To: design team
Subject: kick-off, caged camera quadcopter

Our customer is a toy company that sells through retail chains to people who have never flown before. It wants a small camera quadcopter in a protective cage. The phone app recognises hand gestures in the live picture and starts a photo or a video. The customer assembles by hand in its own hall, 100,000 a year. This is a cheap product and cost matters in every piece.

What it has to do:

- Ready to fly, fit a box compartment of 300 x 300 x 70 mm.
- Weigh no more than 160 g in flight, because it will hit people.
- Hover for 9 minutes on a charge, within 26 W at 3.7 V, the customer's standard battery voltage.
- Lift at least 1.5 times its own weight.
- Hold its place indoors by itself while the user poses.
- Let the user aim the camera before take-off, anywhere from the horizon to straight down.
- Let a beginner change the battery without tools and without being able to put it in wrongly. The battery charges within an hour from a 5 V phone charger with a micro-USB lead.
- Keep a palm off the propellers when it presses on the top or the side with 10 N.
- Survive flying into a wall at 2 m/s. A propeller stopped by a curtain must not burn out its motor.
- Be visible from all sides at dusk, with front and rear told apart.
- Let the owner replace a propeller at home with one small cross-head screwdriver.

It flies indoors and in dry, calm air outside. Rain is excluded.

Choice of processes and suppliers is open. Come back with a layout, the reasons for it, and a straight list of what is met, missed or still to be tested.

**Design reasoning**

**What the nine minutes ask for**

I aim at 130 g, and my list of pieces adds up to about 135 g. Each of four rotors then lifts about 34 g, or 0.33 N, in hover. Propeller size decides the rest, because ideal hover power falls as diameter grows.

At 78 mm the ideal power is 0.33^1.5 / √(2 × 1.2 × 0.00478) = 1.8 W a rotor. With real losses, lights and video I budget 7 A at 3.7 V, which is 26 W. A 1300 mAh cell holds 4.8 Wh, so it lasts 11 minutes to empty, and 9 minutes uses four fifths of it.

Propellers of 55 mm would make a smaller aircraft, but rotor power rises by 78/55. The 23 W that the rotors take becomes 33 W, the total 36 W, and the cell is empty after 8 minutes. Filling the 300 mm compartment would allow about 95 mm and save some 18 % of ideal power. The cage would grow by about 1.18, and ribs of the same section would lose nearly two fifths of their stiffness. The cage is already soft, so I stay at 78 mm.

The motors stand on a 98 mm square, which leaves 20 mm between neighbouring propellers. Neighbours turn in opposite senses to cancel their torque, so there are two propeller hands.

**Motors that may be stopped by a curtain**

I buy 1503 brushless outrunners, 6500 rpm/V, and drive the propellers directly. Brushed motors would need simpler electronics, but their brushes wear. This winding gives 60/(2π × 6500) = 1.47 mN m per ampere. Hover needs 3.2 mN m at 10,000 rpm, about 2.5 A in the winding with losses; the bridge steps the voltage down, so the battery gives less than that. Each motor bridge is limited to 4 A, also with the rotor held. I estimate 58 g of lift there, 232 g in all, or 1.7 times the weight. Four bridges at 4 A plus 0.8 A for lights and video make 17 A, within the 20 A battery connector.

Each motor sits on three M1.6 screws and a locating pin. Its shaft centres the propeller, and two screws on a 12 mm circle carry the torque: 5.5 mN m over 12 mm is under 0.5 N a screw.

**One round edge**

Four separate ducts would be only about 180 mm across, but each needs its own grille, and a lobed outline hooks on chair legs. One round edge slides off and can carry one ring of light. I use a slit polyethylene foam tube, 17.5 mm across, bent to a 118.75 mm radius. A strip of 40 LEDs lies in its slit and shines through the foam. Green lamps at the front arm roots and red ones at the rear are to shine down through windows; the model has only these yet.

Above it stands a moulded cage of sixteen ribs and two hoops. A centre post ends 0.1 mm over the dome, so a push on the middle goes into the frame. The ribs pass about 7 mm over the propeller hubs and 5 mm over the blades, and the tips clear the cage's posts by 2.3 mm.

**Two shells with one seam**

Separate arms bolted to a body would need joints and loose wiring. I split the whole frame at 30 mm above the floor instead. Each arm becomes two channels that close to a box about 9 x 9 mm, with the motor leads inside. Tapered lips register the seam, and a screw on each side of the motor holds it. Flight hardly loads the arm: 0.57 N at 42 mm from the dome is 24 N mm, about 0.3 MPa, or 2 MPa if the seam slips. Knocks and landings govern, so the frames are polypropylene, which bends before it breaks.

The same seam closes eight clips on the foam, so the bumper needs no fasteners of its own. Hooks and slotted tabs outside the foam would snap the frames together, but they would stand 3.5 mm proud of it, and a flat wall or a face would meet hard plastic first. Screws join the frames anyway, so the clips hold the foam only from above and below and end 5 mm short of its outer edge.

At this volume injection moulding is the obvious process for the plastic pieces. It asks for draft, even walls and a way for the melt to reach a 245 mm rim. Frame walls are 0.8 mm, and the crowns of arms, spokes and rods are 1.2 mm so that they lead the melt outward. The lower frame is fed at its four leg tips, the upper one on the dome, where the cage's post hides the scar.

**Battery and camera**

The pack slides in from the rear under the flight board. Two rails on the bay floor run in grooves under the pack with 0.125 mm of play a side. The grooves are closed at the rear, so a reversed or inverted pack meets the rails and stops. A springy tongue in the pack's floor catches 1.2 mm deep behind a bar, and the thumb releases it from below. The case is ABS, which welds well with ultrasound and suits the tongue. The charger sits in the pack, so spare packs charge on their own.

A servo for the camera would add mass, a driver and a price for something set once before take-off. The camera sits in a 19.4 mm ball on two trunnions instead. An O-ring squeezed round each gives friction, and a lug in a quarter notch stops the ball at level and at straight down. A second, downward camera in the belly senses drift, and a barometer senses height.

**Assembly and service**

Nearly everything drops into the lower frame from above: bay roof, bumper, motors, flight board, plugs. The three-core lead of the light strip is laid into an open arm before its motor. The belly, with camera and video board already in it, comes from below, and its lead passes through the chin to the board. Then the upper frame goes on and is held there while it takes ten screws from below. Propellers and cage are screwed on last, because they come off first: four screws from below free the cage and two free a propeller. There are 42 screws in all. The battery case also needs an ultrasonic welder.

**Check against the brief**

- Size: met, 255 x 255 x 62 mm over foam and cage hub, in 300 x 300 x 70 mm.
- Mass: met on paper, about 135 g of 160 g; to be weighed.
- 9 minutes within 26 W: not shown. The 7 A make 25.9 W, with nothing to spare and on guessed losses, so a stiffer cage will miss it unless its added mass is saved elsewhere. Hover power must be measured, and mass or losses cut if it exceeds 26 W.
- Lift of 1.5 times weight: 1.7 by estimate; to be tested.
- Holding its place indoors: to be tested.
- Gestures in the live picture: to be tested with the app at the camera's 480p.
- Camera from horizon to straight down: met, by hard stops 90° apart. With the lens level, the bumper can show in the picture from about 9° above the horizon. The friction is to be tested.
- Battery without tools, one way only: met, by a thumb latch and 1.6 mm rails under 0.2 mm of headroom.
- Charging within an hour: 1.3 Ah at 1.8 A is 43 minutes, about 50 with the slow finish, from a phone charger that gives 1.6 A. A 1 A charger misses the hour, as its 5 W hardly return 4.8 Wh even without losses; the customer must say whether it counts, and the cell's maker whether 1.8 A is allowed. To be tested.
- Palm at 10 N: missed. I estimate that about 4 N over a motor presses a rib on to the propeller hub. I chose slender ribs for mass and airflow, and the current limit is meant to protect the stopped motor. A finger also passes between the ribs, which are 46 mm apart at the rim, and the underside is open between the arms. Before release the ribs must be made deeper, for which the compartment leaves 8 mm of height, until the cage passes a 10 N press on top and side. That costs mass and airflow, so lift and the 26 W must be worked out again. The model still has the slender ribs. Grilles fine enough to stop a finger would take power that I don't have, and the warning that must go on the box and in the manual doesn't stop one. This hazard stays open: the propellers must be shown not to injure a finger, or the guard made finer.
- Wall at 2 m/s: 0.27 J; to be tested. A flat wall meets foam first, near a clip too. The clips' grip on the foam is also to be tried.
- Stopped propeller: current limited to 4 A; motor temperature to be tested.
- Visibility at dusk, with front told from rear: to be tested. The lamps show only from below, so the strip must also differ in colour front and rear.
- Propeller change: met, six cross-head screws. Only the blades' shape tells the two hands apart, so an owner can fit the wrong one. Hubs and arms must be marked; the model has no marks yet.
- Dry air only: used, since vents and motors are open.
- Hand assembly: to be tried on the line.
- Cost: not costed.

One more weak spot: the camera ball clears the floor by 0.4 mm, so on carpet the belly and ball touch as well as the legs. The legs must grow, out of the same 8 mm of height as the ribs.

design.py (build123d, millimetres) builds the pieces and their assembly, and ends with product, the parts list, where each made piece names the folder of its shop programs. Its other words: bodies: what moves as one, the first standing still; joins: how the copies of a body hold; joints: a tree, each at 0 in the pose drawn; after: joints that move first; holds_by: the pair that keeps a setting, or hand, or load; flexible: thin and springy; stops: copies that meet at the end of a range; cables: drawn only; order: each copy with the way it comes from, and how far; show: about six seconds of the product at work; set: formed after fitting; comes_out: pulls right out; in_place: wound, tied or threaded where it sits; limbs: a latch, tab or flap that bends as part of its piece; yearly: how many are made in a year; spec: the ratings, loads, sizes and flows of such a product; drives: what moves each axis; balances: it walks, flies, swims or balances. Part 1 of 2:

FILE: design.py
import math
from functools import cache

from build123d import *


# ---- Whole aircraft: the camera looks toward -y
SEAM = 30  # height at which the two frames meet
WALL = 1  # ABS shells
FRAME_WALL = 0.8  # PP frames
LEADER = 1.5  # the crowns of arms, spokes and rods are so many walls thick, and lead the melt to the rim
PLAY, STACK = 0.2, 0.4  # clearance between two moulded pieces, and across a stack of them
PRESS = 0.05  # interference of the plugs and of the button's stem, as much as its ABS bears
DIAGONALS = (225, 315, 45, 135)  # front left, front right, rear right, rear left
AXES = (0, 90, 180, 270)
MOTOR_XY = 49
MOTOR_R = MOTOR_XY * math.sqrt(2)

# ---- Screw holes
PILOT, CLEAR, BOSS_D, WELL_D = 1.35, 1.9, 3.4, 3.5  # 1.7 mm thread-forming screws
SMALL_PILOT, SMALL_CLEAR, SMALL_BOSS_D, SMALL_WELL_D = 1.1, 1.6, 3, 3  # 1.4 mm thread-forming screws
SCREW_SEAT = 0.9  # plastic under a screw's head
MOTOR_HEAD_D, MOTOR_WELL_D, MOTOR_SEAT = 4, 4.2, 1.9  # M1.6 washer-head screws, and the plastic under them
SPIGOT, SPIGOT_PLAY = 0.8, 0.1  # a boss enters the piece that is screwed to it so far

# ---- Bumper
FOAM_R, FOAM_D = 118.75, 17.5
HOOP_R, HOOP_H, HOOP_LEAN = 112.2, 6.4, 0.4
HOOP_BEAD, HOOP_BEAD_H = 0.5, 3  # leads the melt round the lower hoop
STRAP_R = FOAM_D / 2 + 0.2  # outside of a strap, about the foam's centre line
STRAP_W, STRAP_END_R = 8.4, FOAM_R + FOAM_D / 2 - 5  # a strap ends well inside the foam's outer edge
CLIPS = 8
STRIP_R, STRIP_W, STRIP_T, STRIP_LEDS = 113.4, 5, 0.3, 40
FOAM_WALL, FOAM_SLIT = 3, STRIP_W + PLAY
STRIP_LED = (1.1, 3.5, 3.5)

# ---- Body
DOME_R, DOME_H, BOWL_H = 27, 20, 22
BODY_W, NOSE_Y, TAIL_Y, BODY_CORNER, BODY_DRAFT = 34.2, -42.5, 33, 2.5, 2.5
DECK_H, DECK_CHAMFER = 8.5, 1.5
CHIN_Z, BAY_Z = 22.1, 7.8  # undersides of the nose and of the battery bay
ARROW_Y, ARROW_W, ARROW_L = -28.5, 9.5, 8.5
VENT_YS, VENT_X, VENT_L, VENT_W = (-10.5, -5.5, 5.5, 10.5), 21.4, 5.8, 2.2
TAIL_VENT_XS, TAIL_VENT_W, TAIL_VENT_H = (-10.5, -3.5, 3.5, 10.5), 4, 4.5
ARM_W, ARM_UP, ARM_DOWN = 9, 4, 5
POD_R, POD_UP, POD_DOWN = 11, 4.4, 7
SPOKE_W, SPOKE_H, COLLAR_W, COLLAR_H, COLLAR_L = 5, 2.6, 6.6, 3.3, 5.5
INNER_HOOP_R, ROD_W, ROD_H, NODE_D = 56.5, 3.4, 2.2, 6
LEG_XY, LEG_TOP_D, LEG_TIP_D = 54.5, 7, 4.6
ARM_SCREW_R, ARM_SEAT_Z, COLLAR_SCREW_R, COLLAR_SEAT_Z = 55.5, 27.4, 82.7, 28.2  # a screw on each side of a pod closes the arm
LIP_L, COMB_R, WIRE_Z = 2.4, 46, 28.4
# lips that register the seam: how far out, half the arm's width there, height
SEAM_LIPS = [(37, ARM_W / 2, 1.3), (COMB_R, ARM_W / 2, 1.3), (MOTOR_R, POD_R - 0.1, 1.3), (93, SPOKE_W / 2, 0.8), (102, SPOKE_W / 2, 0.8)]
LAMP_R, LAMP_WINDOW_D = 30.5, 3
SIDE_SCREWS = [(-21.3, 0), (21.3, 0)]
NOSE_PEGS = [(-12.5, -37.5), (12.5, -37.5)]  # over the camera, where no driver reaches
LEAD_HOLE, LEAD_HOLE_D = (-7.2, -35.5), 5.5  # the video lead's plug passes through the chin

# ---- Cage
CAGE_TOP, CAGE_CROWN_R, CAGE_SHOULDER_R, CAGE_SLOPE = 62, 760, 10, 68
RIM_R, RIM_T, RIM_Z, RIM_H = 117, 1.2, 39, 4.2
RIBS, RIB_DEPTH, RIB_TOP_W, RIB_FOOT_W, RIB_FLARE = 16, 2.2, 1.4, 2.4, 2.4
CAGE_HOOPS, CAGE_HOOP_W = (42, 79), 1.7
CAGE_HUB_D, CAGE_POST_D, RIB_ROUND = 10, 3.8, 0.5
RIM_LUG_ANGLE, RIM_LUG_D = 239, 2.2
CAGE_SCREW_AT, CAGE_FOOT_Z, CAGE_FOOT_TOP, CAGE_WEB_W = (109.7, 6), 31.4, 36.4, 2  # low behind the rim, beside the rods' ends
PEG_R, PEG_D, PEG_L, PEG_SEAT_Z = 112.3, 1.8, 3, 38.6

# ---- Motors 1503 and propellers
MOTOR_Z, MOTOR_H, BELL_D = 29.5, 12, 18
MOTOR_BASE_D, MOTOR_BASE_T, MOTOR_PCD, MOTOR_THREAD = 14.5, 2.2, 11, 1.6
MOTOR_TURN = -30  # of the base on its arm, so that no screw falls into the leg
SHAFT_D, BEARING_D, BEARING_W, BEARING_ZS = 1.5, 4, 2, (1, 7.2)  # 681XZZ bearings
STATOR_D, STATOR_H, STATOR_Z, STATOR_BORE, SLOTS, POLES = 15, 3, 5, 5.4, 9, 12
BLADES, HUB_D, HUB_H, EAR_D, EAR_H, PROP_PCD = 4, 8.4, 7.6, 3.9, 3.4, 12
BLADE_Z, BLADE_LAND, BLADE_CAMBER = 4.5, 0.7, 0.05
# radius, trailing edge, leading edge, pitch angle, thickness
BLADE_ROWS = [(3.3, -1.8, 1.8, 38, 1.9), (6.5, -2.4, 2.4, 36, 1.7), (11, -4.7, 4.3, 32, 1.3), (17, -6.3, 5.6, 26, 1.1),
              (24, -6.4, 5.7, 21, 1), (31, -5.7, 4.8, 17, 0.9), (36, -4.9, 3.2, 15, 0.9), (38.8, -3.6, 0.4, 14, 0.9)]
PROP_ANGLES = (40, 45, 20, 65)

# ---- Camera
BALL_R, BALL_Y, BALL_Z, TILT = 9.7, -41, 10.1, 22
BALL_COLLAR_D, BALL_COLLAR_X, TRUNNION_D, TRUNNION_X = 9.4, 10, 5, 14.4
LUG_W, LUG_R, LUG_X = 1.2, 3.9, 11.2  # tilt stop
LENS_D, LENS_Z, SENSOR_W, SENSOR_T, SENSOR_Z = 6.4, 8.9, 8, 2.5, 1
BALL_SCREWS, BALL_SEAT_Z = [(-5.65, 0), (5.65, 0)], -1.6
CHEEK_D, CHEEK_X, CHEEK_T, CHEEK_HUB_D, CHEEK_HUB_X, CHEEK_ROUND = 12.4, 10.3, 3.3, 9, 16.5, 0.7
RING_X, RING_SEAT_D, RING_SEAT_W = 12.9, 6.65, 1.4  # for O-rings 5 x 1
BELLY_W, BELLY_Z, BELLY_FRONT, BELLY_REAR, BRACKET_REAR, BRACKET_H = 29.6, 1.4, -30.6, 16, -25.2, 6.5
BELLY_FEET = [(x, y) for x in (-12, 12) for y in (-10.5, 12.5)]
BELLY_FOOT_D, BELLY_FOOT_H = 2.4, 1.2
BELLY_SCREWS = [(x, y) for x in (-11.7, 11.7) for y in (-16, 7)]
BRACKET_SCREWS = [(-10.4, -32.9), (10.4, -32.9)]  # close behind the ball
BELLY_VENT_XS, BELLY_VENT_L, BELLY_VENT_W = (-6, -2, 2, 6), 16, 1.5
BELLY_SEAT_Z, BRACKET_SEAT_Z, BRACKET_WALL = 2.7, BALL_Z - SPIGOT - SCREW_SEAT, 1.15
VIDEO_W, VIDEO_L, VIDEO_T, VIDEO_Y, VIDEO_Z = 18, 26, 0.8, -11, 3.3
FLOW_Y, FLOW_W, FLOW_LENS_D = 9, 7, 4.5
MODULE_TOP = 6.1
ANTENNA_Y, ANTENNA_D, ANTENNA_TIP = -22, 0.6, (30.5, 5.2)

# ---- Battery pack, 62 x 30 x 21 over its latch
PACK_L, PACK_W, PACK_H, LATCH_H = 62, 30, 19, 2
PACK_Y, PACK_Z = -24, BAY_Z + FRAME_WALL  # its front end and its underside
PACK_WALL, PACK_DRAFT, PACK_CORNER = 1.1, 0.75, 2
LATCH_W, LATCH_ROOT, LATCH_CATCH, LATCH_TIP = 12, 32, 49.3, 59.6  # a tongue in the pack's floor
LATCH_T, LATCH_TIP_T, LATCH_BARB, LATCH_SWING, LATCH_STOP_Z = 1.9, 1, 1.2, 5.1, 4.1
LATCH_BAR_W = 3  # the bay's floor behind the barb
RAIL_X, RAIL_W, RAIL_H, RAIL_END_Y = 10, 1, 1.6, 31.5  # rails on the bay's floor guide and key the pack
GROOVE_W, GROOVE_H = RAIL_W + 0.25, RAIL_H + 0.3
ROOF_Z, ROOF_X, ROOF_LEDGE_YS, ROOF_BAR_Y = PACK_Z + PACK_H + PLAY, (12.6, 16), (-23.4, 30.5), -17
ROOF_PEGS, ROOF_PADS = [(-13.9, -23.2), (13.9, -23.2)], [(-14.6, 0), (14.6, 0)]
CELL, CELL_TERRACE = (25.5, 52, 10.2), 3
CHARGER_W, CHARGER_L, CHARGER_T, CHARGER_Z = 27.4, 20, 0.8, 14
CHARGE_LAMP, CHARGE_WINDOW_D = (-9.3, 8.5), 2.5  # on the charger board
POWER_X, POWER_W, POWER_L, POWER_H, POLE_PITCH, TAIL_HOLE_D = 3, 10, 6, 3.2, 5, 1.6  # two-pole blade connector
USB_X, USB, USB_FLARE = -7.8, (7.5, 5, 2.5), (8, 0.6, 2.95)  # micro-USB B socket: shell and mouth
POWER_Z = PACK_Z + CHARGER_Z + CHARGER_T

# ---- Flight board and button
BOARD_R, BOARD_T, BOARD_HOLE_D = 24.5, 0.8, 3.6
BOARD_EAR_W, BOARD_EAR_R, BOARD_TAB_W, BOARD_NOSE_Y, BOARD_TAIL_Y = 4.6, 33, 24.6, -31.5, 27.8
BOARD_TOP, BOARD_CLAMP_W, BOARD_NOSE_POST = SEAM + BOARD_T, 5.4, (10.4, -29.6)
BUTTON_Y, BUTTON_D, BUTTON_PROUD, BUTTON_EAR_Z, BUTTON_EAR_W, BUTTON_TRAVEL = -10.8, 9.2, 1.1, 42.5, 2.4, 0.25
SWITCH, SWITCH_H, PLUNGER_D, PLUNGER_GRIP = (4.5, 4.5, 3), 7, 2.5, 2.6
# width, length behind and ahead of its origin, height, pitch: Molex Pico-Lock 2.0 and JST SH 1.0
MOTOR_SOCKET, LEAD_SOCKET = (10, 3.5, 4.2, 2, 2), (5, 1.7, 2.6, 2.9, 1)
PLUG_GRIP, MOTOR_SOCKET_R = 1.8, 19.2
VIDEO_SOCKET_AT, STRIP_SOCKET_AT = (-8.4, -28), (-8.4, 24)

UP = (Align.CENTER, Align.CENTER, Align.MIN)
BETWEEN = Plane.XZ.rotated((0, 0, 11))  # a plane through the middle that meets no rib, spoke or clip


def polar(r, angle):
    return r * math.cos(math.radians(angle)), r * math.sin(math.radians(angle))


def lean(height, angle):
    return abs(height) * math.tan(math.radians(angle))


def post(d, z0, z1, places=((0, 0),), draft=0.75):
    """Round posts or holes, d across at z0, that narrow toward z1 (and widen, if the draft is negative)."""
    radii = (d / 2, d / 2 - lean(z1 - z0, draft))[:: 1 if z1 > z0 else -1]
    with BuildPart() as posts:
        with Locations(*[(x, y, min(z0, z1)) for x, y in places]):
            if draft:
                Cone(*radii, abs(z1 - z0), align=UP)
            else:
                Cylinder(d / 2, abs(z1 - z0), align=UP)
    return posts.part


def block(width, length, z0, z1, places=((0, 0),), draft=0.75, corner=0):
    """Ribs, pads or pockets, width x length at z0, that narrow toward z1."""
    with BuildPart() as blocks:
        with BuildSketch(Plane.XY.offset(z0)):
            with Locations(*places):
                RectangleRounded(width, length, corner) if corner else Rectangle(width, length)
        extrude(amount=z1 - z0, taper=draft)
    return blocks.part


def turned(points, axis=Axis.Z):
    """A polygon of (radius, z) turned about z, or of (x, radius) about x."""
    with BuildPart() as solid:
        with BuildSketch(Plane.XZ):
            Polygon(*points, align=None)
        revolve(axis=axis)
    return solid.part


def across(points, width, x=0):
    """A polygon of (y, z), drawn out along x."""
    with BuildPart() as solid:
        with BuildSketch(Plane.YZ.offset(x)):
            Polygon(*points, align=None)
        extrude(amount=width / 2, both=True)
    return solid.part


def spigot_seat(d, z, places):
    """A flared seat, with its floor at z, for a boss that comes from above."""
    return post(d + SPIGOT_PLAY, z, z + SPIGOT + 0.1, places, -10)


# ================================================================ Frames
# Each shell is its outer body less the same body drawn one wall further in. way is 1 above the seam and -1 below it.

def channel(width, height, corner, inset, way):
    """Section of an arm or spoke, open toward the seam."""
    half, high, back = width / 2 - inset, height - LEADER * inset, -0.5 * bool(inset)
    with BuildSketch() as section:
        Polygon(*[(x, SEAM + way * z) for x, z in ((-half + lean(1, 4) * back, back), (half - lean(1, 4) * back, back), (half - lean(high, 4), high), (lean(high, 4) - half, high))][::way], align=None)
        fillet(section.vertices().group_by(Axis.Y)[-1 if way > 0 else 0], corner - inset)
    return section.sketch


def beam(section, r0, r1):
    with BuildPart() as solid:
        with BuildSketch(Plane.YZ.offset(r0)):
            add(section)
        extrude(amount=r1 - r0)
    return solid.part


def dome(height, inset, way):
    """Its profile is a quarter of a four-centre oval: a side arc and a crown arc."""
    chord = math.hypot(DOME_R, height)
    side, turn = chord * (chord - DOME_R + height) / (2 * DOME_R), math.degrees(math.atan2(DOME_R, height))
    with BuildPart() as solid:
        with BuildSketch(Plane.YZ):
            with BuildLine():
                flank = CenterArc((DOME_R - side, SEAM), side - inset, 0, way * turn)
                crown = TangentArc(flank @ 1, (0, SEAM + way * (height - inset)), tangent=flank % 1)
                Polyline(crown @ 1, (0, SEAM), flank @ 0)
            make_face()
        revolve(axis=Axis.Z)
    return solid.part


def arm(inset, way):
    """Half of an arm along +x, with its motor pod and the spoke that runs on to the hoop."""
    arm_h, pod_h = (ARM_UP, POD_UP) if way > 0 else (ARM_DOWN, POD_DOWN)
    spoke_end = HOOP_R + (HOOP_LEAN + 0.1 if not inset else -inset / 4)
    with BuildPart() as solid:
        with BuildSketch(Plane.XY.offset(SEAM)):
            with Locations((MOTOR_R, 0)):
                Circle(POD_R - inset)
        extrude(amount=way * (pod_h - inset), taper=3)
        if way < 0:
            fillet(solid.edges().sort_by(Axis.Z)[0], 1.6 - inset)
            leg = [(LEG_XY * math.sqrt(2), 0)]
            top = SEAM - 1.5
            add(turned([(0, inset), (LEG_TIP_D / 2 - inset - 0.4, inset), (LEG_TIP_D / 2 - inset, inset + 0.5), (LEG_TOP_D / 2 - inset, top), (0, top)]).moved(Location(leg[0])))
        add(beam(channel(ARM_W, arm_h, 2.2, inset, way), DOME_R - 7, MOTOR_R - 6))
        add(beam(channel(SPOKE_W, SPOKE_H, 2, inset, way), MOTOR_R + 8, spoke_end - 1))
        collar = channel(COLLAR_W, COLLAR_H, 2.4, inset, way)
        add(beam(collar, MOTOR_R + 7, MOTOR_R + POD_R + COLLAR_L - inset))
        add(beam(collar, HOOP_R - COLLAR_L - 1 + inset, spoke_end))
    return solid.part


def hoop_side(offset, way):
    """All that lies outside a cone, offset from the hoop's inner face."""
    r, far, high = HOOP_R + offset, FOAM_R + FOAM_D, 2 * HOOP_H
    with BuildSketch() as side:
        Polygon(*[(r, SEAM), (far, SEAM), (far, SEAM + way * high), (r + 2 * HOOP_LEAN, SEAM + way * high)][::way], align=None)
    return side.sketch


def hoop(way):
    r, top = HOOP_R, SEAM + way * HOOP_H
    inside = [(r, SEAM)] if way > 0 else [(r + HOOP_LEAN / 2, SEAM - HOOP_BEAD_H), (r - HOOP_BEAD + 0.1, SEAM - HOOP_BEAD_H + 1), (r - HOOP_BEAD, SEAM)]
    return turned([*inside, (r + FRAME_WALL, SEAM), (r + FRAME_WALL + HOOP_LEAN, top), (r + HOOP_LEAN, top)][::way])


def straps(way):
    """Halves of the clips: each arches from the hoop over the foam's crown and leaves its outer side free."""
    root = HOOP_R - 3  # inside the hoop, so that only the outer corners are rounded
    with BuildPart() as solid:
        with BuildSketch(BETWEEN):
            with Locations((FOAM_R, SEAM)):
                Circle(STRAP_R)
                Circle(STRAP_R - FRAME_WALL, mode=Mode.SUBTRACT)
            add(hoop_side(FRAME_WALL / 4, way), mode=Mode.INTERSECT)
        revolve(axis=Axis.Z)
        with BuildSketch(Plane.XY.offset(SEAM - FOAM_D)):
            with PolarLocations((root + STRAP_END_R) / 2, CLIPS):
                RectangleRounded(STRAP_END_R - root, STRAP_W, 2)
        extrude(amount=2 * FOAM_D, mode=Mode.INTERSECT)
    return solid.part


@cache
def upper_body(inset=0):
    with BuildPart() as body:
        add(block(BODY_W - 2 * inset, TAIL_Y - NOSE_Y - 2 * inset, SEAM, SEAM + DECK_H - inset, [(0, (NOSE_Y + TAIL_Y) / 2)], BODY_DRAFT, BODY_CORNER - inset))
        chamfer(body.edges().group_by(Axis.Z)[-1], DECK_CHAMFER - 0.6 * inset)
        add(dome(DOME_H, inset, 1))
        with PolarLocations(0, 4, 45):
            add(arm(inset, 1))
        rod = channel(ROD_W, ROD_H, 1.3, inset, 1)
        with BuildSketch(BETWEEN):
            with Locations((INNER_HOOP_R, 0)):
                add(rod)
        revolve(axis=Axis.Z)
        with PolarLocations(0, 4):
            add(beam(channel(ROD_W, ROD_H - 0.1, 1.3, inset, 1), INNER_HOOP_R, HOOP_R + HOOP_LEAN + 0.1 - 2.5 * inset))
        node = post(NODE_D - 2 * inset, SEAM, SEAM + ROD_H + 0.2 - LEADER * inset, draft=4)
        with Locations(*on_arms(INNER_HOOP_R, 0, AXES), *on_arms(CAGE_SCREW_AT[0], 0, AXES)):  # at both ends of the rods
            add(node.fillet(1.6 - inset, [node.edges().sort_by(Axis.Z)[-1]]))
    return body.part


@cache
def lower_body(inset=0):
    rear = TAIL_Y + 4 * bool(inset)  # the bay is open at the rear
    wall_y, chin, foot = PACK_Y - FRAME_WALL + inset, CHIN_Z + inset, BAY_Z - 1
    with BuildPart() as body:
        with BuildSketch(Plane.XY.offset(SEAM)) as plan:
            with Locations((0, NOSE_Y + inset)):
                Rectangle(BODY_W - 2 * inset, rear - NOSE_Y - inset, align=(Align.CENTER, Align.MIN))
            fillet(plan.vertices().group_by(Axis.Y)[0], BODY_CORNER - inset)
        extrude(amount=BAY_Z + inset - SEAM, taper=BODY_DRAFT)
        add(dome(BOWL_H, inset, -1))
        top = PACK_Z + PACK_H
        add(across([(NOSE_Y - 1, foot), (wall_y + lean(top - foot, PACK_DRAFT), foot), (wall_y + lean(top - chin, PACK_DRAFT), chin), (NOSE_Y - 1, chin)], 2 * BODY_W), mode=Mode.SUBTRACT)
        with PolarLocations(0, 4, 45):
            add(arm(inset, -1))
    return body.part


def on_arms(along, side=0, angles=DIAGONALS):
    """The same place on each of the four arms, or rods."""
    return [(polar(along, a)[0] + polar(side, a + 90)[0], polar(along, a)[1] + polar(side, a + 90)[1]) for a in angles]


BASE_HOLES = [polar(MOTOR_PCD / 2, MOTOR_TURN + 90 * k) for k in range(4)]  # the first takes a pin, the others screws
MOTOR_HOLES = [on_arms(MOTOR_R + x, y) for x, y in BASE_HOLES]
MOTOR_PINS, MOTOR_SCREWS = MOTOR_HOLES[0], [place for motor in zip(*MOTOR_HOLES[1:]) for place in motor]
ARM_SCREWS, COLLAR_SCREWS = on_arms(ARM_SCREW_R), on_arms(COLLAR_SCREW_R)
CAGE_SCREWS = on_arms(*CAGE_SCREW_AT, AXES)
# places, diameter, underside of the seat, top of the boss, underside of the shell
LOWER_WELLS = [(MOTOR_SCREWS, MOTOR_WELL_D, MOTOR_Z - MOTOR_SEAT, MOTOR_Z, SEAM - POD_DOWN), (SIDE_SCREWS, WELL_D, SEAM - SCREW_SEAT, SEAM, BAY_Z),
               (ARM_SCREWS, WELL_D, ARM_SEAT_Z - SCREW_SEAT, ARM_SEAT_Z + SPIGOT, SEAM - ARM_DOWN)]
PLUG_Y = PACK_Y - FRAME_WALL - POWER_L / 2 - 0.1  # middle of the battery plug
STRIP_ARM = DIAGONALS[3]  # the strip's lead runs through this arm


def strip_lead_notch():
    return block(3, 2.8, SEAM - 1.4, SEAM + 1, [(HOOP_R, 0)], 0).rotate(Axis.Z, STRIP_ARM)


def tail_vents():  # air passes between these, the arrow and the bowl's slots
    return block(TAIL_VENT_W, 4, SEAM - 0.5, SEAM + TAIL_VENT_H, [(x, TAIL_Y) for x in TAIL_VENT_XS], 3)


def peg_holes():
    return post(PEG_D + 0.15, PEG_SEAT_Z + 1, PEG_SEAT_Z - PEG_L - 0.4, on_arms(PEG_R), 0.5)


def screw_ears(z_end):
    """Pads on a hoop, from the end of each rod to a screw of the cage."""
    (x, y), half = CAGE_SCREW_AT, BOSS_D / 2 + 0.6
    with BuildSketch() as pad:
        Polygon((x - half, -half), (HOOP_R + 0.25, -half), (HOOP_R + 0.25, y + half), (x - half, y + half), align=None)
        fillet(pad.vertices().group_by(Axis.X)[0], half - 0.2)
    with BuildPart() as ears:
        with BuildSketch(Plane.XY.offset(SEAM)):
            with PolarLocations(0, len(AXES)):
                add(pad.sketch)
        extrude(amount=z_end - SEAM)
    return ears.part


@cache
def make_upper_frame():
    wall, roof, deck = FRAME_WALL, SEAM + DOME_H, SEAM + DECK_H - FRAME_WALL / 2
    button, sleeve_z = [(0, BUTTON_Y)], BUTTON_EAR_Z - 1
    slot, slot_top = BUTTON_EAR_W / 2 + PLAY, BUTTON_EAR_Z + WALL + STACK
    with BuildPart() as fittings:  # all that hangs from the roof
        add(post(BOSS_D, BOARD_TOP, roof, SIDE_SCREWS, -0.75))
        for size in ((BOARD_CLAMP_W, wall), (wall, BOARD_CLAMP_W)):  # ribs that clamp the board round its holes
            add(block(*size, BOARD_TOP, roof, SIDE_SCREWS, -0.5))
        add(post(PEG_D + 2 * wall + 0.3, SEAM, roof, NOSE_PEGS, -0.75))
        add(post(BUTTON_D + 2 * PLAY + 2 * wall, sleeve_z, roof, button, -0.75))
        flare = [(slot + 1, sleeve_z - 0.5), (slot, BUTTON_EAR_Z), (slot, slot_top)]  # the flared slots turn the button's ears into line
        add(across([(BUTTON_Y + y, z) for y, z in flare + [(-y, z) for y, z in flare[::-1]]], 3 * BUTTON_D), mode=Mode.SUBTRACT)
        add(upper_body(wall / 2), mode=Mode.INTERSECT)
    with BuildPart() as rim:
        add([hoop(1), straps(1)])
    with BuildSketch(Plane.XY.offset(SEAM + DECK_H - 2 * wall)) as arrow:
        Polygon((-ARROW_W / 2, ARROW_Y), (0, ARROW_Y - ARROW_L), (ARROW_W / 2, ARROW_Y), align=None)
        fillet(arrow.vertices(), 0.5)
    with BuildPart() as frame:
        add([upper_body(), screw_ears(CAGE_FOOT_Z)])
        add(upper_body(wall), mode=Mode.SUBTRACT)
        add([fittings.part, rim.part,
             post(PEG_D + 2 * wall + 0.3, SEAM + COLLAR_H - wall / 2, PEG_SEAT_Z, on_arms(PEG_R)),  # sockets of the cage's pegs
             post(BOSS_D, ARM_SEAT_Z, SEAM + ARM_UP - wall / 2, ARM_SCREWS, -0.5),  # these two bosses close each arm
             post(SMALL_BOSS_D - 0.1, COLLAR_SEAT_Z, SEAM + COLLAR_H - wall, COLLAR_SCREWS, -0.5),
             post(PEG_D, ROOF_Z + wall + 0.05, deck, ROOF_PEGS, -0.75),  # these keep the bay's roof down
             post(PEG_D, BOARD_TOP + 0.05, deck, [BOARD_NOSE_POST], -0.75)])  # keeps the board's nose and the battery plug down
        add([post(BELL_D + 1.6, SEAM + 1, SEAM + 2 * POD_UP, on_arms(MOTOR_R), 0),
             post(BUTTON_D + 2 * PLAY, sleeve_z - 0.5, roof + 1, button, 0.5),
             post(BUTTON_D + 2 * PLAY + 0.7, sleeve_z, sleeve_z + 1, button, 25),
             post(CLEAR, SEAM, CAGE_FOOT_Z, CAGE_SCREWS, 0),
             peg_holes(),
             tail_vents(),
             post(PILOT, SEAM, SEAM + 10, SIDE_SCREWS, 0.5),
             post(PILOT, ARM_SEAT_Z, SEAM + ARM_UP - wall, ARM_SCREWS, 0),
             post(SMALL_PILOT, COLLAR_SEAT_Z, SEAM + COLLAR_H - wall - 0.1, COLLAR_SCREWS, 0),
             post(PEG_D + PLAY, SEAM, deck - 0.5, NOSE_PEGS, 0.5)], mode=Mode.SUBTRACT)
        extrude(arrow.sketch, 3 * wall, mode=Mode.SUBTRACT)
    return frame.part


def arm_fittings():
    """Along +x: the roots of the seam's lips, and the comb that keeps the leads in the lower half."""
    wall, floor = FRAME_WALL, SEAM - POD_DOWN
    with BuildPart() as fittings:
        for r, half, _ in SEAM_LIPS:
            add(block(LIP_L, 2 * wall + 0.1, SEAM, floor, [(r, side * (half - wall - 0.05)) for side in (-1, 1)], -0.5))
        add(block(LIP_L, wall - 0.1, SEAM, floor, [(COMB_R, side * MOTOR_SOCKET[4] / 2) for side in (-1, 1)], -0.5))
    return fittings.part


def arm_lips():
    """Along +x: the tapered lips that enter the upper half, and those that centre the motor's base."""
    wall = FRAME_WALL
    with BuildPart() as lips:
        for r, half, high in SEAM_LIPS:
            add(block(LIP_L, wall, SEAM, SEAM + high, [(r, side * (half - 1.5 * wall - 0.1)) for side in (-1, 1)], 10))
        for k in (1, 2, 3):
            with Locations(Location((MOTOR_R, 0, 0), (0, 0, MOTOR_TURN + 90 * k))):
                add(block(wall, 1.8, MOTOR_Z, MOTOR_Z + 0.9, [(MOTOR_BASE_D / 2 + 0.1 + wall / 2, 0)], 10))
    return lips.part


def floor_rails():
    """Pointed at the mouth of the bay."""
    half = RAIL_W / 2
    with BuildPart() as rails:
        with BuildSketch(Plane.XY.offset(PACK_Z)):
            with Locations((-RAIL_X, 0), (RAIL_X, 0)):
                Polygon((half, PACK_Y - FRAME_WALL / 4), (half, RAIL_END_Y - 2), (half / 2, RAIL_END_Y), (-half / 2, RAIL_END_Y), (-half, RAIL_END_Y - 2), (-half, PACK_Y - FRAME_WALL / 4), align=None)
        extrude(amount=RAIL_H, taper=1)
    return rails.part


@cache
def make_lower_frame():
    wall = FRAME_WALL
    bar_y = PACK_Y + LATCH_CATCH + PLAY  # the latch's barb catches here
    with BuildPart() as fittings:  # all that stands on the floor
        for places, d, _, top, bottom in LOWER_WELLS:
            add(post(d + 2 * wall, top, bottom, places, -0.75))
        add(post(MOTOR_THREAD + 0.8, MOTOR_Z, SEAM - POD_DOWN, MOTOR_PINS, -0.75))
        add(post(3, SEAM, CHIN_Z, NOSE_PEGS, -0.75))
        with PolarLocations(0, 4, 45):
            add(arm_fittings())
        add(block(1.4, 1.2, ROOF_Z, BAY_Z, [(side * (PACK_W / 2 + 0.95), y) for side in (-1, 1) for y in ROOF_LEDGE_YS], -0.5))  # ledges of the bay's roof
        # pocket of the battery plug: it takes the pack's push and pull, and bears the board's nose
        for side in (-1, 1):
            x = side * (POWER_W / 2 + 0.2 + wall / 2)
            add(block(wall, POWER_L + 2 * wall, SEAM, CHIN_Z, [(POWER_X + x, PLUG_Y)], -0.5))
            for end in (-1, 1):
                add(block(1.2 + wall, wall, POWER_Z + POWER_H, CHIN_Z, [(POWER_X + x - side * 0.6, PLUG_Y + end * (POWER_L / 2 + 0.1 + wall / 2))], 0))
        add(lower_body(wall / 2), mode=Mode.INTERSECT)
    with BuildPart() as rim:
        add([hoop(-1), straps(-1), screw_ears(SEAM - SCREW_SEAT)])
    with BuildSketch(Plane.XY.offset(BAY_Z)) as vents:
        with Locations(*[(side * (VENT_X - abs(y) / 10), y) for side in (-1, 1) for y in VENT_YS]):
            SlotOverall(VENT_L, VENT_W)
    with BuildPart() as frame:
        add(lower_body())
        add(lower_body(wall), mode=Mode.SUBTRACT)
        add([fittings.part, rim.part, floor_rails(),
             *[arm_lips().rotate(Axis.Z, a) for a in DIAGONALS],
             post(BOARD_HOLE_D - STACK, SEAM, BOARD_TOP - PLAY, SIDE_SCREWS, 3),  # pilots of the board
             post(PEG_D, SEAM, SEAM + 2, NOSE_PEGS, 5),
             post(MOTOR_THREAD - 0.4, MOTOR_Z, MOTOR_Z + 1.2, MOTOR_PINS, 5),  # pins that clock the motors
             post(SMALL_BOSS_D, COLLAR_SEAT_Z, SEAM - COLLAR_H, COLLAR_SCREWS, 2),
             block(2 * RAIL_X + 2, LATCH_BAR_W, BAY_Z, BAY_Z - wall, [(0, bar_y + LATCH_BAR_W / 2)], 0),  # doubles the floor where the latch catches
             post(SMALL_BOSS_D, BELLY_SEAT_Z + SCREW_SEAT, BAY_Z + wall / 4, BELLY_SCREWS, -0.75),  # bosses of the belly cover
             block(4, wall, MODULE_TOP + STACK, BAY_Z + wall / 4, [(0, VIDEO_Y - 3), (0, VIDEO_Y + 3), (0, FLOW_Y + 1.5)], 0)])  # ribs that keep its modules down
        add([post(d, seat, bottom - 1, places, -0.75) for places, d, seat, _, bottom in LOWER_WELLS], mode=Mode.SUBTRACT)
        add([post(CLEAR, SEAM - ARM_DOWN, SEAM + 2, MOTOR_SCREWS + ARM_SCREWS + SIDE_SCREWS + CAGE_SCREWS, 0),
             spigot_seat(BOSS_D, ARM_SEAT_Z, ARM_SCREWS),
             post(SMALL_CLEAR, SEAM - ARM_DOWN, SEAM, COLLAR_SCREWS, 0),
             post(SMALL_PILOT, BELLY_SEAT_Z, PACK_Z, BELLY_SCREWS, 0),
             post(LAMP_WINDOW_D, SEAM - ARM_DOWN - 1, SEAM - 2, on_arms(LAMP_R), 0),
             post(LEAD_HOLE_D, CHIN_Z - 1, CHIN_Z + 2, [LEAD_HOLE], 0),
             block(LATCH_W, 3.7, BAY_Z - 2, PACK_Z, [(0, bar_y - 1.85)], 0),  # window for the latch's barb
             block(LATCH_W + 4, 10, BAY_Z - 2, PACK_Z, [(0, bar_y + LATCH_BAR_W + 5)], 0, 2),  # room for the thumb
             strip_lead_notch()], mode=Mode.SUBTRACT)
        extrude(vents.sketch, SEAM - BAY_Z - 3, mode=Mode.SUBTRACT)
    return frame.part


@cache
def make_bay_roof():
    """A ladder between the pack and the flight board: its rails keep the pack down from the mouth to the plug."""
    wall, (inner, outer), (front, rear) = FRAME_WALL, ROOF_X, ROOF_LEDGE_YS
    top = ROOF_Z + wall
    with BuildPart() as roof:
        with BuildSketch(Plane.XY.offset(ROOF_Z)):
            with Locations((0, (front + rear) / 2)):
                RectangleRounded(2 * outer, rear - front + 1.8, 0.5)
            for y0, y1 in ((front - 3, ROOF_BAR_Y - 1.3), (ROOF_BAR_Y + 1.3, rear - 1.5)):
                with Locations((0, (y0 + y1) / 2)):
                    RectangleRounded(2 * inner, y1 - y0, 1.5, mode=Mode.SUBTRACT)
        extrude(amount=wall)
        # the ramp leads the pack in, and the tail wall bears on its edge
        add(across([(rear + 0.5, ROOF_Z), (rear + 0.9, ROOF_Z), (TAIL_Y, top), (TAIL_Y, SEAM), (TAIL_Y - wall, SEAM), (TAIL_Y - wall - 0.1, top + 0.5), (rear + 0.5, top)], 2 * outer - 1.2))
        # skirts stiffen the rails and fit between the ledges
        add(block(wall, rear - front - 1.5, ROOF_Z, ROOF_Z - 2, [(side * (outer - wall / 2), (front + rear) / 2) for side in (-1, 1)], 1))
        add(post(PEG_D, top, SEAM - 0.05, ROOF_PADS, 2))  # the board backs the rails' middles
    return roof.part


# ================================================================ Cage and bumper

def cage_outline(depth, z_end):
    """Half section of all that lies more than depth under the cage's outer surface, down to z_end."""
    crown, shoulder = CAGE_CROWN_R - depth, CAGE_SHOULDER_R - depth
    foot, slope = Vector(RIM_R - 0.1, RIM_Z + RIM_H), math.radians(CAGE_SLOPE)
    normal, down = Vector(math.sin(slope), math.cos(slope)), Vector(math.cos(slope), -math.sin(slope))
    start = foot - normal * depth
    with BuildSketch() as outline:
        with Locations((0, CAGE_TOP - CAGE_CROWN_R)):
            Circle(crown, mode=Mode.ADD)
        top, low = start + down * ((start.Y - CAGE_TOP - 1) / -down.Y), start + down * ((start.Y - z_end) / -down.Y)
        Polygon((0, z_end), (low.X, low.Y), (top.X, top.Y), (0, top.Y), align=None, mode=Mode.INTERSECT)
        fillet([v for v in outline.vertices() if v.X > 1 and v.Y > z_end + 1], shoulder)
    return outline.sketch


def cage_shell(depth, z_end=RIM_Z + RIM_H - 0.2):
    with BuildPart() as solid:
        with BuildSketch(BETWEEN):
            add(cage_outline(depth, z_end))
        revolve(axis=Axis.Z)
    return solid.part


def crown_z(r):
    return CAGE_TOP - CAGE_CROWN_R + math.sqrt(CAGE_CROWN_R**2 - r**2)


def cage_rib(start):
    """A rib along +x from that radius, before its underside is cut: flared at the rim, and rounded on top."""
    rim_top = RIM_Z + RIM_H
    with BuildPart() as rib:
        with BuildSketch(Plane.YZ.offset(start)):
            with BuildLine():
                flare = (RIB_FOOT_W / 2, rim_top + 1.3 * RIB_FLARE)
                Polyline((RIB_FOOT_W / 2 + RIB_FLARE, rim_top), (RIB_FOOT_W / 2 + RIB_FLARE, rim_top - 1), (0, rim_top - 1), (0, CAGE_TOP + 1), (RIB_TOP_W / 2, CAGE_TOP + 1), flare)
                TangentArc(flare, (RIB_FOOT_W / 2 + RIB_FLARE, rim_top), tangent=(0.03, -1))
            make_face()
            mirror(about=Plane.YZ)
        extrude(amount=RIM_R + 1 - start)
        add(cage_shell(0), mode=Mode.INTERSECT)
        fillet(rib.faces().filter_by(GeomType.SPHERE).edges().sort_by(SortBy.LENGTH)[-2:], RIB_ROUND)
    return rib.part


def cage_feet(grow=0, z_end=RIM_Z + RIM_H, draft=-0.6):
    """The screw bosses, each with its web to the rim, before their tops are sloped."""
    x, y = CAGE_SCREW_AT
    reach = RIM_R - RIM_T / 2 - x - 0.2
    with BuildPart() as feet:
        add(post(BOSS_D - 0.1 + grow, CAGE_FOOT_Z, z_end, CAGE_SCREWS, draft))
        with PolarLocations(0, len(AXES)):
            add(block(reach, CAGE_WEB_W + grow, CAGE_FOOT_TOP - 1.5, z_end, [(x + reach / 2, y)], draft))
    return feet.part


def under_feet_tops():
    """All that lies under the cone on which the feet rise to the rim."""
    inner, top = CAGE_SCREW_AT[0] - BOSS_D / 2, RIM_Z + RIM_H - 0.6
    return turned([(0, SEAM), (RIM_R + 2, SEAM), (RIM_R + 2, top), (RIM_R - RIM_T / 2, top), (inner, CAGE_FOOT_TOP), (0, CAGE_FOOT_TOP)])


@cache
def make_cage():
    rim_top, rim_in = RIM_Z + RIM_H, RIM_R - RIM_T
    with BuildPart() as posts:  # pegged on the diagonals
        add(post(BOSS_D - 0.2, PEG_SEAT_Z, CAGE_TOP, on_arms(PEG_R), -0.6))
        add(cage_shell(RIB_DEPTH / 3, CAGE_FOOT_Z - 1), mode=Mode.INTERSECT)
    with BuildPart() as feet:  # their webs pass over the hoop and the foam
        add(cage_feet())
        add(under_feet_tops(), mode=Mode.INTERSECT)
        add(turned([(HOOP_R - 0.2, SEAM), (RIM_R, SEAM), (RIM_R, RIM_Z), (rim_in, RIM_Z), (HOOP_R - 0.1, SEAM + HOOP_H + 0.6)]), mode=Mode.SUBTRACT)
    long_rib, short_rib = cage_rib(CAGE_HUB_D / 3), cage_rib(CAGE_HOOPS[0])
    with BuildPart() as cage:
        add([(short_rib if k % 4 else long_rib).rotate(Axis.Z, 360 * k / RIBS, transform=True) for k in range(RIBS)])
        with BuildSketch(BETWEEN):
            for r in CAGE_HOOPS:
                with BuildSketch(mode=Mode.PRIVATE) as section:
                    with Locations((r, crown_z(r) - 0.1)):
                        Trapezoid(CAGE_HOOP_W, 3, 88, align=(Align.CENTER, Align.MAX))
                    fillet(section.vertices().group_by(Axis.Y)[-1], 0.6)
                add(section.sketch)
        revolve(axis=Axis.Z)
        add(post(CAGE_HUB_D, CAGE_TOP - 3, CAGE_TOP + 0.1, draft=5))
        add(cage_shell(RIB_DEPTH, RIM_Z), mode=Mode.SUBTRACT)
        with BuildSketch(BETWEEN):
            Polygon((rim_in, RIM_Z), (RIM_R + 0.1, RIM_Z), (RIM_R, rim_top), (rim_in - 0.1, rim_top), align=None)
        revolve(axis=Axis.Z)
        add([post(CAGE_POST_D, CAGE_TOP - 1, SEAM + DOME_H + 0.1, draft=3.5),
             post(RIM_LUG_D, RIM_Z, rim_top - 1.5, [polar(RIM_R + 0.2, RIM_LUG_ANGLE)], 2),
             posts.part, feet.part,
             post(PEG_D, PEG_SEAT_Z, PEG_SEAT_Z - PEG_L, on_arms(PEG_R), 2)])
        add(post(PILOT, CAGE_FOOT_Z, CAGE_FOOT_TOP - 0.5, CAGE_SCREWS, 0), mode=Mode.SUBTRACT)
    return cage.part


@cache
def make_foam_ring():
    """A length of slit foam tube, bent round the hoop; its ends are glued together under the rear clip."""
    with BuildPart() as ring:
        with BuildSketch(Plane.XZ):
            with BuildSketch(mode=Mode.PRIVATE) as outside:
                for way in (1, -1):
                    add(hoop_side(FRAME_WALL + 0.05, way))
            with Locations((FOAM_R, SEAM)):
                Circle(FOAM_D / 2)
            add(outside.sketch, mode=Mode.INTERSECT)
            with Locations((FOAM_R, SEAM)):  # hollow, and open toward the strip
                Circle(FOAM_D / 2 - FOAM_WALL, mode=Mode.SUBTRACT)
                Rectangle(FOAM_D, FOAM_SLIT, align=(Align.MAX, Align.CENTER), mode=Mode.SUBTRACT)
        revolve(axis=Axis.Z)
    return ring.part


# ================================================================ Propellers

def blade_line(row, hand, lift, rise):
    """Three points across a blade at one radius: its edges raised by lift, its middle by rise."""
    r, trailing, leading, pitch, _ = row
    camber = BLADE_CAMBER * (leading - trailing)
    return [Vector(r, hand * y, BLADE_Z + y * lean(1, pitch) + up) for y, up in ((trailing, lift), ((trailing + leading) / 2, camber + rise), (leading, lift))]


def propeller(hand):
    """hand: 1 lifts when it turns anticlockwise, seen from above; -1 clockwise."""
    ears = [polar(PROP_PCD / 2, a) for a in (45, 225)]
    sections = []
    for row in BLADE_ROWS:
        upper, lower = (blade_line(row, hand, side * BLADE_LAND / 2, side * row[4] / 2) for side in (1, -1))
        with BuildLine() as section:
            Spline(*upper)
            Line(upper[2], lower[2])
            Spline(*lower[::-1])
            Line(lower[0], upper[0])
        sections.append(Face(section.wire()))
    with BuildPart() as blade:
        loft(sections)
    with BuildPart() as prop:
        r = HUB_D / 2
        add(turned([(0, 0), (r, 0), (r - 0.1, HUB_H - 0.6), (r - 0.7, HUB_H), (0, HUB_H)]))
        with PolarLocations(0, BLADES):
            add(blade.part)
        add([post(EAR_D, 0, EAR_H, ears), block(PROP_PCD, 2.4, 0, EAR_H - 0.6).rotate(Axis.Z, 45)])
        # the hub is cored from below, round the sleeve that centres it on the shaft
        add(turned([(1.9, 0), (r - 1.15, 0), (r - 1.25, HUB_H - 1.2), (2, HUB_H - 1.2)]), mode=Mode.SUBTRACT)
        add(turned([(0, 0), (SHAFT_D / 2 + 0.35, 0), (SHAFT_D / 2 + 0.025, 0.4), (SHAFT_D / 2 + 0.025, HUB_H - 1.2), (0, HUB_H - 1.2)]), mode=Mode.SUBTRACT)
        add(post(MOTOR_THREAD + PLAY, 0, EAR_H, ears, 0), mode=Mode.SUBTRACT)
    return prop.part


@cache
def make_propeller_a():
    return propeller(-1)


@cache
def make_propeller_b():
    return propeller(1)


# ================================================================ Camera ball and its cheeks
# The ball's halves are built about its centre, with the lens looking along +z.

def ball_body(inset=0):
    neck = math.sqrt(BALL_R**2 - (BALL_COLLAR_D / 2) ** 2)
    with BuildPart() as ball:
        with BuildSketch():
            Circle(BALL_R - inset)
            end = BALL_COLLAR_X - 0.9 - inset
            Polygon((-end, 0), (end, 0), (end, 1.5), (end - 1.5, BALL_R + 1), (1.5 - end, BALL_R + 1), (-end, 1.5), align=None, mode=Mode.INTERSECT)
            if not inset:
                r, pin = BALL_COLLAR_D / 2, TRUNNION_D / 2
                half = [(TRUNNION_X, 0), (TRUNNION_X, pin - 0.3), (TRUNNION_X - 0.3, pin), (BALL_COLLAR_X, pin), (BALL_COLLAR_X - 0.2, r - 0.3), (BALL_COLLAR_X - 0.5, r),
                        (neck + 0.6, r), (neck + 0.3, r - 0.4), (neck - 1, r - 0.4)]
                Polygon(*half, *[(-x, y) for x, y in half[::-1]], align=None)
            else:  # the trunnions are cored
                Rectangle(2 * (TRUNNION_X - inset), TRUNNION_D / 2 - 1.3 * inset, align=(Align.CENTER, Align.MIN))
        revolve(axis=Axis.X)
    return ball.part


def ball_half(way, fittings):
    with BuildPart() as half:
        add(ball_body())
        add(ball_body(WALL), mode=Mode.SUBTRACT)
        split(bisect_by=Plane.XY, keep=Keep.TOP if way > 0 else Keep.BOTTOM)
        add(fittings & ball_body(WALL / 2))
    return half.part


@cache
def make_ball_front():
    with BuildPart() as fittings:  # screw bosses, the lens socket, and ribs that clock the image sensor
        add(block(1.2, 2 * BALL_R, SENSOR_Z, BALL_R, [(side * (SENSOR_W / 2 - 1.4), 0) for side in (-1, 1)], -0.5))
        add(block(SENSOR_W + 0.1, SENSOR_W + 0.1, SENSOR_Z + SENSOR_T, 0, draft=-3), mode=Mode.SUBTRACT)
        add(post(SMALL_BOSS_D, 0, BALL_R, BALL_SCREWS, -0.75))
        add(post(LENS_D + 2 * WALL + PLAY, SENSOR_Z + SENSOR_T, BALL_R, draft=-0.75))
    with BuildPart() as front:
        add(ball_half(1, fittings.part))
        add(post(SMALL_BOSS_D, 0, -SPIGOT + 0.1, BALL_SCREWS, 0))  # spigots
        for side in (-1, 1):  # the lugs that stop the tilt
            add(block(LUG_X - BALL_COLLAR_X + 0.5, LUG_W, TRUNNION_D / 2 - 0.5, LUG_R, [(side * (LUG_X + BALL_COLLAR_X - 0.5) / 2, 0)], 0))
        r = (LENS_D + PLAY) / 2
        add(turned([(0, 0), (r + 0.1, 0), (r, LENS_Z - 0.3), (r + 1.1, BALL_R), (0, BALL_R)]), mode=Mode.SUBTRACT)
        add(post(SMALL_PILOT, -SPIGOT, 4.5, BALL_SCREWS, 0), mode=Mode.SUBTRACT)
    return front.part


@cache
def make_ball_rear():
    with BuildPart() as fittings:
        add(post(SMALL_WELL_D + 2 * WALL, 0, -BALL_R, BALL_SCREWS, -0.75))
        add(block(3, WALL, SENSOR_Z - PLAY, -BALL_R, [(0, -3), (0, 3)], -0.5))  # ribs behind the image sensor
    with BuildPart() as rear:
        add(ball_half(-1, fittings.part))
        add(spigot_seat(SMALL_BOSS_D, -SPIGOT + 0.1, BALL_SCREWS), mode=Mode.SUBTRACT)
        add(post(SMALL_WELL_D, BALL_SEAT_Z, -BALL_R, BALL_SCREWS, -0.75), mode=Mode.SUBTRACT)
        add(post(SMALL_CLEAR, 0, -3, BALL_SCREWS, 0), mode=Mode.SUBTRACT)
        add(block(5, 1.6, -BALL_R + 2, -BALL_R - 1, draft=0, corner=0.6), mode=Mode.SUBTRACT)  # way of the camera's lead
    return rear.part

def cheeks(inset, way):
    """Half of both cheeks: a round-ended arm with a hub on its outer side and a screw boss at its root."""
    r, x0, x1 = CHEEK_D / 2 - inset, CHEEK_X + inset, CHEEK_X + CHEEK_T - inset
    with BuildPart() as solid:
        with BuildSketch(Plane.YZ.offset(CHEEK_X - 1)):
            with Locations((BALL_Y, BALL_Z)):
                Circle(r)
                Rectangle(BELLY_FRONT + 2.2 - BALL_Y, 2 * r, align=(Align.MIN, Align.CENTER))
        extrude(amount=CHEEK_T + 2)
        with BuildSketch(Plane.XZ):
            Polygon(*[(x0, BALL_Z), (x1, BALL_Z), (x1 - 0.15, BALL_Z + way * 7), (x0 + 0.15, BALL_Z + way * 7)][::way], align=None)
        extrude(amount=-2 * BALL_Y, dir=(0, -1, 0), mode=Mode.INTERSECT)
        if not inset:
            outside = solid.faces().sort_by(Axis.X)[-1]
            fillet([edge for edge in outside.edges() if abs(edge.center().Z - BALL_Z) > 0.6 * r], CHEEK_ROUND)
        hub, end = CHEEK_HUB_D / 2 - inset, CHEEK_HUB_X - inset
        cap = turned([(x0 + 0.5, 0), (end, 0), (end, 1.5), (end - 0.2, hub - 1.1), (end - 0.7, hub - 0.6), (x1 + 0.6, hub), (x1 - 0.2, hub + 0.8), (x0 + 0.5, hub + 0.8)], Axis.X)
        add(cap.split(Plane.XY, Keep.TOP if way > 0 else Keep.BOTTOM).moved(Location((0, BALL_Y, BALL_Z))))
        boss = (BOSS_D + WALL if way > 0 else WELL_D + 2 * WALL + 0.2) - 2 * inset
        add(post(boss, BALL_Z, BALL_Z + way * (r - 0.6), BRACKET_SCREWS[1:]))
        mirror(about=Plane.YZ)
    return solid.part


def trunnion_bores():
    """For the trunnions and friction rings, with the quarter notches that stop the tilt: they lie below, so that the upper bearing is whole."""
    bore, ring, x0, x1 = TRUNNION_D / 2 + 0.1, RING_SEAT_D / 2, RING_X - RING_SEAT_W / 2, RING_X + RING_SEAT_W / 2
    profile = [(CHEEK_X - 1, 0), (TRUNNION_X + 0.5, 0), (TRUNNION_X + 0.5, bore), (x1, bore), (x1, ring), (x0, ring), (x0, bore), (CHEEK_X - 1, bore)]
    with BuildPart() as bores:
        with Locations((0, BALL_Y, BALL_Z)):
            add(turned(profile, Axis.X))
        with BuildSketch(Plane.YZ.offset(CHEEK_X - 1)):
            with Locations((BALL_Y + LUG_W / 2, BALL_Z + LUG_W / 2)):
                Rectangle(CHEEK_D, CHEEK_D, align=Align.MAX)
            with Locations((BALL_Y, BALL_Z)):
                Circle(LUG_R + 0.3, mode=Mode.INTERSECT)
        extrude(amount=LUG_X + 0.3 - CHEEK_X + 1)
        mirror(about=Plane.YZ)
    return bores.part


def saddles(way):
    """They fill the cheeks from the bearings back to their roots."""
    front, rear = BALL_Y - CHEEK_D / 2, BELLY_FRONT + WALL / 2
    with BuildPart() as blocks:
        add(block(TRUNNION_X - CHEEK_X, rear - front, BALL_Z, BALL_Z + way * CHEEK_D / 2, [(side * (TRUNNION_X + CHEEK_X) / 2, (front + rear) / 2) for side in (-1, 1)], -0.75))
        add(post(WELL_D + 2 * WALL, BALL_Z, BALL_Z + way * CHEEK_D / 2, BRACKET_SCREWS, 0))
        add(cheeks(WALL / 2, way), mode=Mode.INTERSECT)
    return blocks.part


def front_box(inset, z_end):
    """The box that joins the cheeks."""
    return block(BELLY_W - 2 * inset, BRACKET_REAR - BELLY_FRONT - 2 * inset, BALL_Z, z_end, [(0, (BRACKET_REAR + BELLY_FRONT) / 2)], 1, 1.9 - inset)


@cache
def bracket_body(inset=0):
    return front_box(inset, BALL_Z + BRACKET_H - inset) + cheeks(inset, 1)


@cache
def belly_body(inset=0):
    with BuildPart() as body:
        add(block(BELLY_W - 2 * inset, BELLY_REAR - BELLY_FRONT - 2 * inset, BALL_Z, BELLY_Z + inset, [(0, (BELLY_REAR + BELLY_FRONT) / 2)], 1, 1.9 - inset))
        add(cheeks(inset, -1))
    return body.part


@cache
def make_camera_bracket():
    with BuildPart() as bracket:
        add(bracket_body())
        add(bracket_body(BRACKET_WALL), mode=Mode.SUBTRACT)
        add(saddles(1))
        add(trunnion_bores(), mode=Mode.SUBTRACT)
        add(post(BOSS_D, BALL_Z, BALL_Z - SPIGOT, BRACKET_SCREWS, 0))  # spigots
        add(post(PILOT, BALL_Z - SPIGOT, BRACKET_SEAT_Z + 6.5, BRACKET_SCREWS, 0), mode=Mode.SUBTRACT)
        # slot and notch for the camera's and the video board's leads
        add(block(7, 3, BALL_Z - 1, BALL_Z + BRACKET_H + 1, [(0, BELLY_FRONT + 0.5)], 2), mode=Mode.SUBTRACT)
        add(block(18, 2.6, BALL_Z + BRACKET_H - 2 * WALL, BALL_Z + BRACKET_H + 1, [(0, (BRACKET_REAR + BELLY_FRONT) / 2)], 0, 1), mode=Mode.SUBTRACT)
    return bracket.part


def belly_step(reach=BELLY_W):
    """Behind the bracket the rim steps down to the underside of the bay."""
    return across([(BRACKET_REAR + 0.3, BAY_Z), (BELLY_REAR + reach, BAY_Z), (BELLY_REAR + reach, BALL_Z + 1), (BRACKET_REAR, BALL_Z + 1)], 2 * reach)


def antenna_notch():
    return block(4, 1.6, BELLY_Z - 1, BELLY_Z + WALL + 0.6, [(BELLY_W / 2 - 0.5, ANTENNA_Y)], 1)


# places, diameters of the well, of the hole and of the boss that enters from above, underside of the seat
BELLY_WELLS = [(BELLY_SCREWS, SMALL_WELL_D, SMALL_CLEAR, SMALL_BOSS_D, BELLY_SEAT_Z), (BRACKET_SCREWS, WELL_D, CLEAR, BOSS_D, BRACKET_SEAT_Z)]


@cache
def make_belly_cover():
    floor = BELLY_Z + WALL
    with BuildPart() as fittings:
        add(post(SMALL_WELL_D + 2 * WALL, BELLY_SEAT_Z + SCREW_SEAT + SPIGOT, BELLY_Z, BELLY_SCREWS, -0.75))
        add(block(VIDEO_W - 2, WALL, VIDEO_Z, BELLY_Z, [(0, VIDEO_Y + end * (VIDEO_L / 2 - 1)) for end in (-1, 1)], 0))
        add(block(6, WALL, VIDEO_Z + VIDEO_T + 0.5, BELLY_Z, [(0, VIDEO_Y + end * (VIDEO_L / 2 + 0.1 + WALL / 2)) for end in (-1, 1)], 0))
        add(block(WALL, 6, VIDEO_Z + VIDEO_T + 0.5, BELLY_Z, [(side * (VIDEO_W / 2 + 0.1 + WALL / 2), VIDEO_Y + 6) for side in (-1, 1)], 0))
        add(block(FLOW_W + PLAY + 2 * WALL, FLOW_W + PLAY + 2 * WALL, floor + 2.8, BELLY_Z, [(0, FLOW_Y)], 0))
        add(block(FLOW_W + PLAY, FLOW_W + PLAY, floor, BAY_Z, [(0, FLOW_Y)], 0), mode=Mode.SUBTRACT)
        add(belly_body(WALL / 2), mode=Mode.INTERSECT)
    with BuildPart() as belly:
        add(belly_body())
        add(belly_body(WALL), mode=Mode.SUBTRACT)
        add([saddles(-1), fittings.part])
        add(trunnion_bores(), mode=Mode.SUBTRACT)
        add(belly_step(), mode=Mode.SUBTRACT)
        add(post(BELLY_FOOT_D, BELLY_Z, BELLY_Z - BELLY_FOOT_H, BELLY_FEET, 8))
        for places, well, hole, boss, seat in BELLY_WELLS:
            add([post(well, seat, BELLY_Z - 0.5, places, -0.75), post(hole, seat, seat + SCREW_SEAT, places, 0), spigot_seat(boss, seat + SCREW_SEAT, places)], mode=Mode.SUBTRACT)
        with BuildSketch(Plane.XY.offset(BELLY_Z)):  # vents under the video board
            with Locations(*[(x, VIDEO_Y) for x in BELLY_VENT_XS]):
                SlotOverall(BELLY_VENT_L, BELLY_VENT_W, rotation=90)
        extrude(amount=WALL, mode=Mode.SUBTRACT)
        add(post(FLOW_LENS_D + PLAY, BELLY_Z - 1, floor + 0.5, [(0, FLOW_Y)], 0), mode=Mode.SUBTRACT)
        add(antenna_notch(), mode=Mode.SUBTRACT)
    return belly.part


# ================================================================ Button and boards

def button_body(inset=0):
    """The cap follows the dome."""
    return post(BUTTON_D - 2 * inset, BUTTON_EAR_Z - inset, SEAM + DOME_H + BUTTON_PROUD, [(0, BUTTON_Y)]) & dome(DOME_H, inset - BUTTON_PROUD, 1)


@cache
def make_power_button():
    at, foot = [(0, BUTTON_Y)], BOARD_TOP + SWITCH_H - PLUNGER_GRIP
    with BuildPart() as button:
        add(button_body())
        add(block(BUTTON_D + 2.4, BUTTON_EAR_W, BUTTON_EAR_Z, BUTTON_EAR_Z + WALL, at, 0))  # ears
        add(button_body(WALL), mode=Mode.SUBTRACT)
        # the hollow stem is pressed on the switch's plunger, down to a shoulder
        add(post(PLUNGER_D + 1.8, foot, SEAM + DOME_H + BUTTON_PROUD, at, -0.5) & dome(DOME_H, WALL / 2 - BUTTON_PROUD, 1))
        r, seat = (PLUNGER_D - PRESS) / 2, foot + PLUNGER_GRIP
        with Locations(*at):
            add(turned([(0, foot), (r + 0.3, foot), (r, foot + 0.5), (r, seat), (r - 0.3, seat), (r - 0.4, BUTTON_EAR_Z + 5), (0, BUTTON_EAR_Z + 5)]), mode=Mode.SUBTRACT)
    return button.part


def flight_board_outline():
    with BuildSketch() as outline:
        Circle(BOARD_R)
        with PolarLocations(0, 2, 45, 180):
            RectangleRounded(2 * BOARD_EAR_R, BOARD_EAR_W, 1)
        with Locations((0, (BOARD_NOSE_Y + BOARD_TAIL_Y) / 2)):
            RectangleRounded(BOARD_TAB_W, BOARD_TAIL_Y - BOARD_NOSE_Y, 1)
        fillet([v for v in outline.vertices() if abs(math.hypot(v.X, v.Y) - BOARD_R) < 0.01 and abs(v.Y) > 1], 1)
    return outline.sketch


@cache
def make_flight_board():
    with BuildPart() as board:
        with BuildSketch():
            add(flight_board_outline())
            with Locations(*SIDE_SCREWS):
                Circle(BOARD_HOLE_D / 2, mode=Mode.SUBTRACT)
            with Locations(*[(POWER_X + side * POLE_PITCH / 2, PLUG_Y) for side in (-1, 1)]):
                Circle(TAIL_HOLE_D / 2, mode=Mode.SUBTRACT)
        extrude(amount=BOARD_T)
    return board.part


@cache
def make_charger_board():
    with BuildPart() as board:
        with BuildSketch():
            RectangleRounded(CHARGER_W, CHARGER_L, 1.5)
        extrude(amount=CHARGER_T)
    return board.part


# ================================================================ Battery pack
# Built about the middle of the pack's lower front edge, as it is after welding

CASE_H = PACK_H - WALL
CHARGER_Y = PACK_WALL + PLAY + CHARGER_L / 2
CELL_FRONT, CELL_Z = PACK_WALL + 0.6, GROOVE_H + WALL  # it lies on the ridges over the grooves, clear of the latch, with room to swell under the charger board
CELL_REAR = CELL_FRONT + CELL[1] - CELL_TERRACE
DIRECTOR_W, DIRECTOR_H = 0.45, 0.35  # the ridge under the lid that the weld melts down


def grooves(grow=0):
    """For the bay's rails: flared at the front and closed at the rear, so that the pack enters one way only."""
    half, end = GROOVE_W / 2 + grow, RAIL_END_Y - PACK_Y + 1 + grow
    side = [(half + 0.8, -1), (half + 0.8, PACK_WALL + 0.5), (half, 5), (half, end)]
    with BuildPart() as both:
        with BuildSketch():
            with Locations((-RAIL_X, 0), (RAIL_X, 0)):
                Polygon(*side, *[(-x, y) for x, y in side[::-1]], align=None)
        extrude(amount=GROOVE_H + grow, taper=1)
    return both.part


def case_body(inset=0):
    return block(PACK_W - 2 * inset, PACK_L - 2 * inset, CASE_H, min(inset, WALL), [(0, PACK_L / 2)], PACK_DRAFT, PACK_CORNER - inset / 2) - grooves(min(inset, WALL))


def case_notches(grow=0):
    """For the power socket and the mouth of the charging socket."""
    top = CHARGER_Z + CHARGER_T
    return [block(width + grow, 3 + grow, sill, PACK_H, [(x, 0.5)], -0.5) for x, width, sill in ((POWER_X, POWER_W + PLAY, top - 0.1), (USB_X, USB_FLARE[0] + 0.3, top - STACK))]
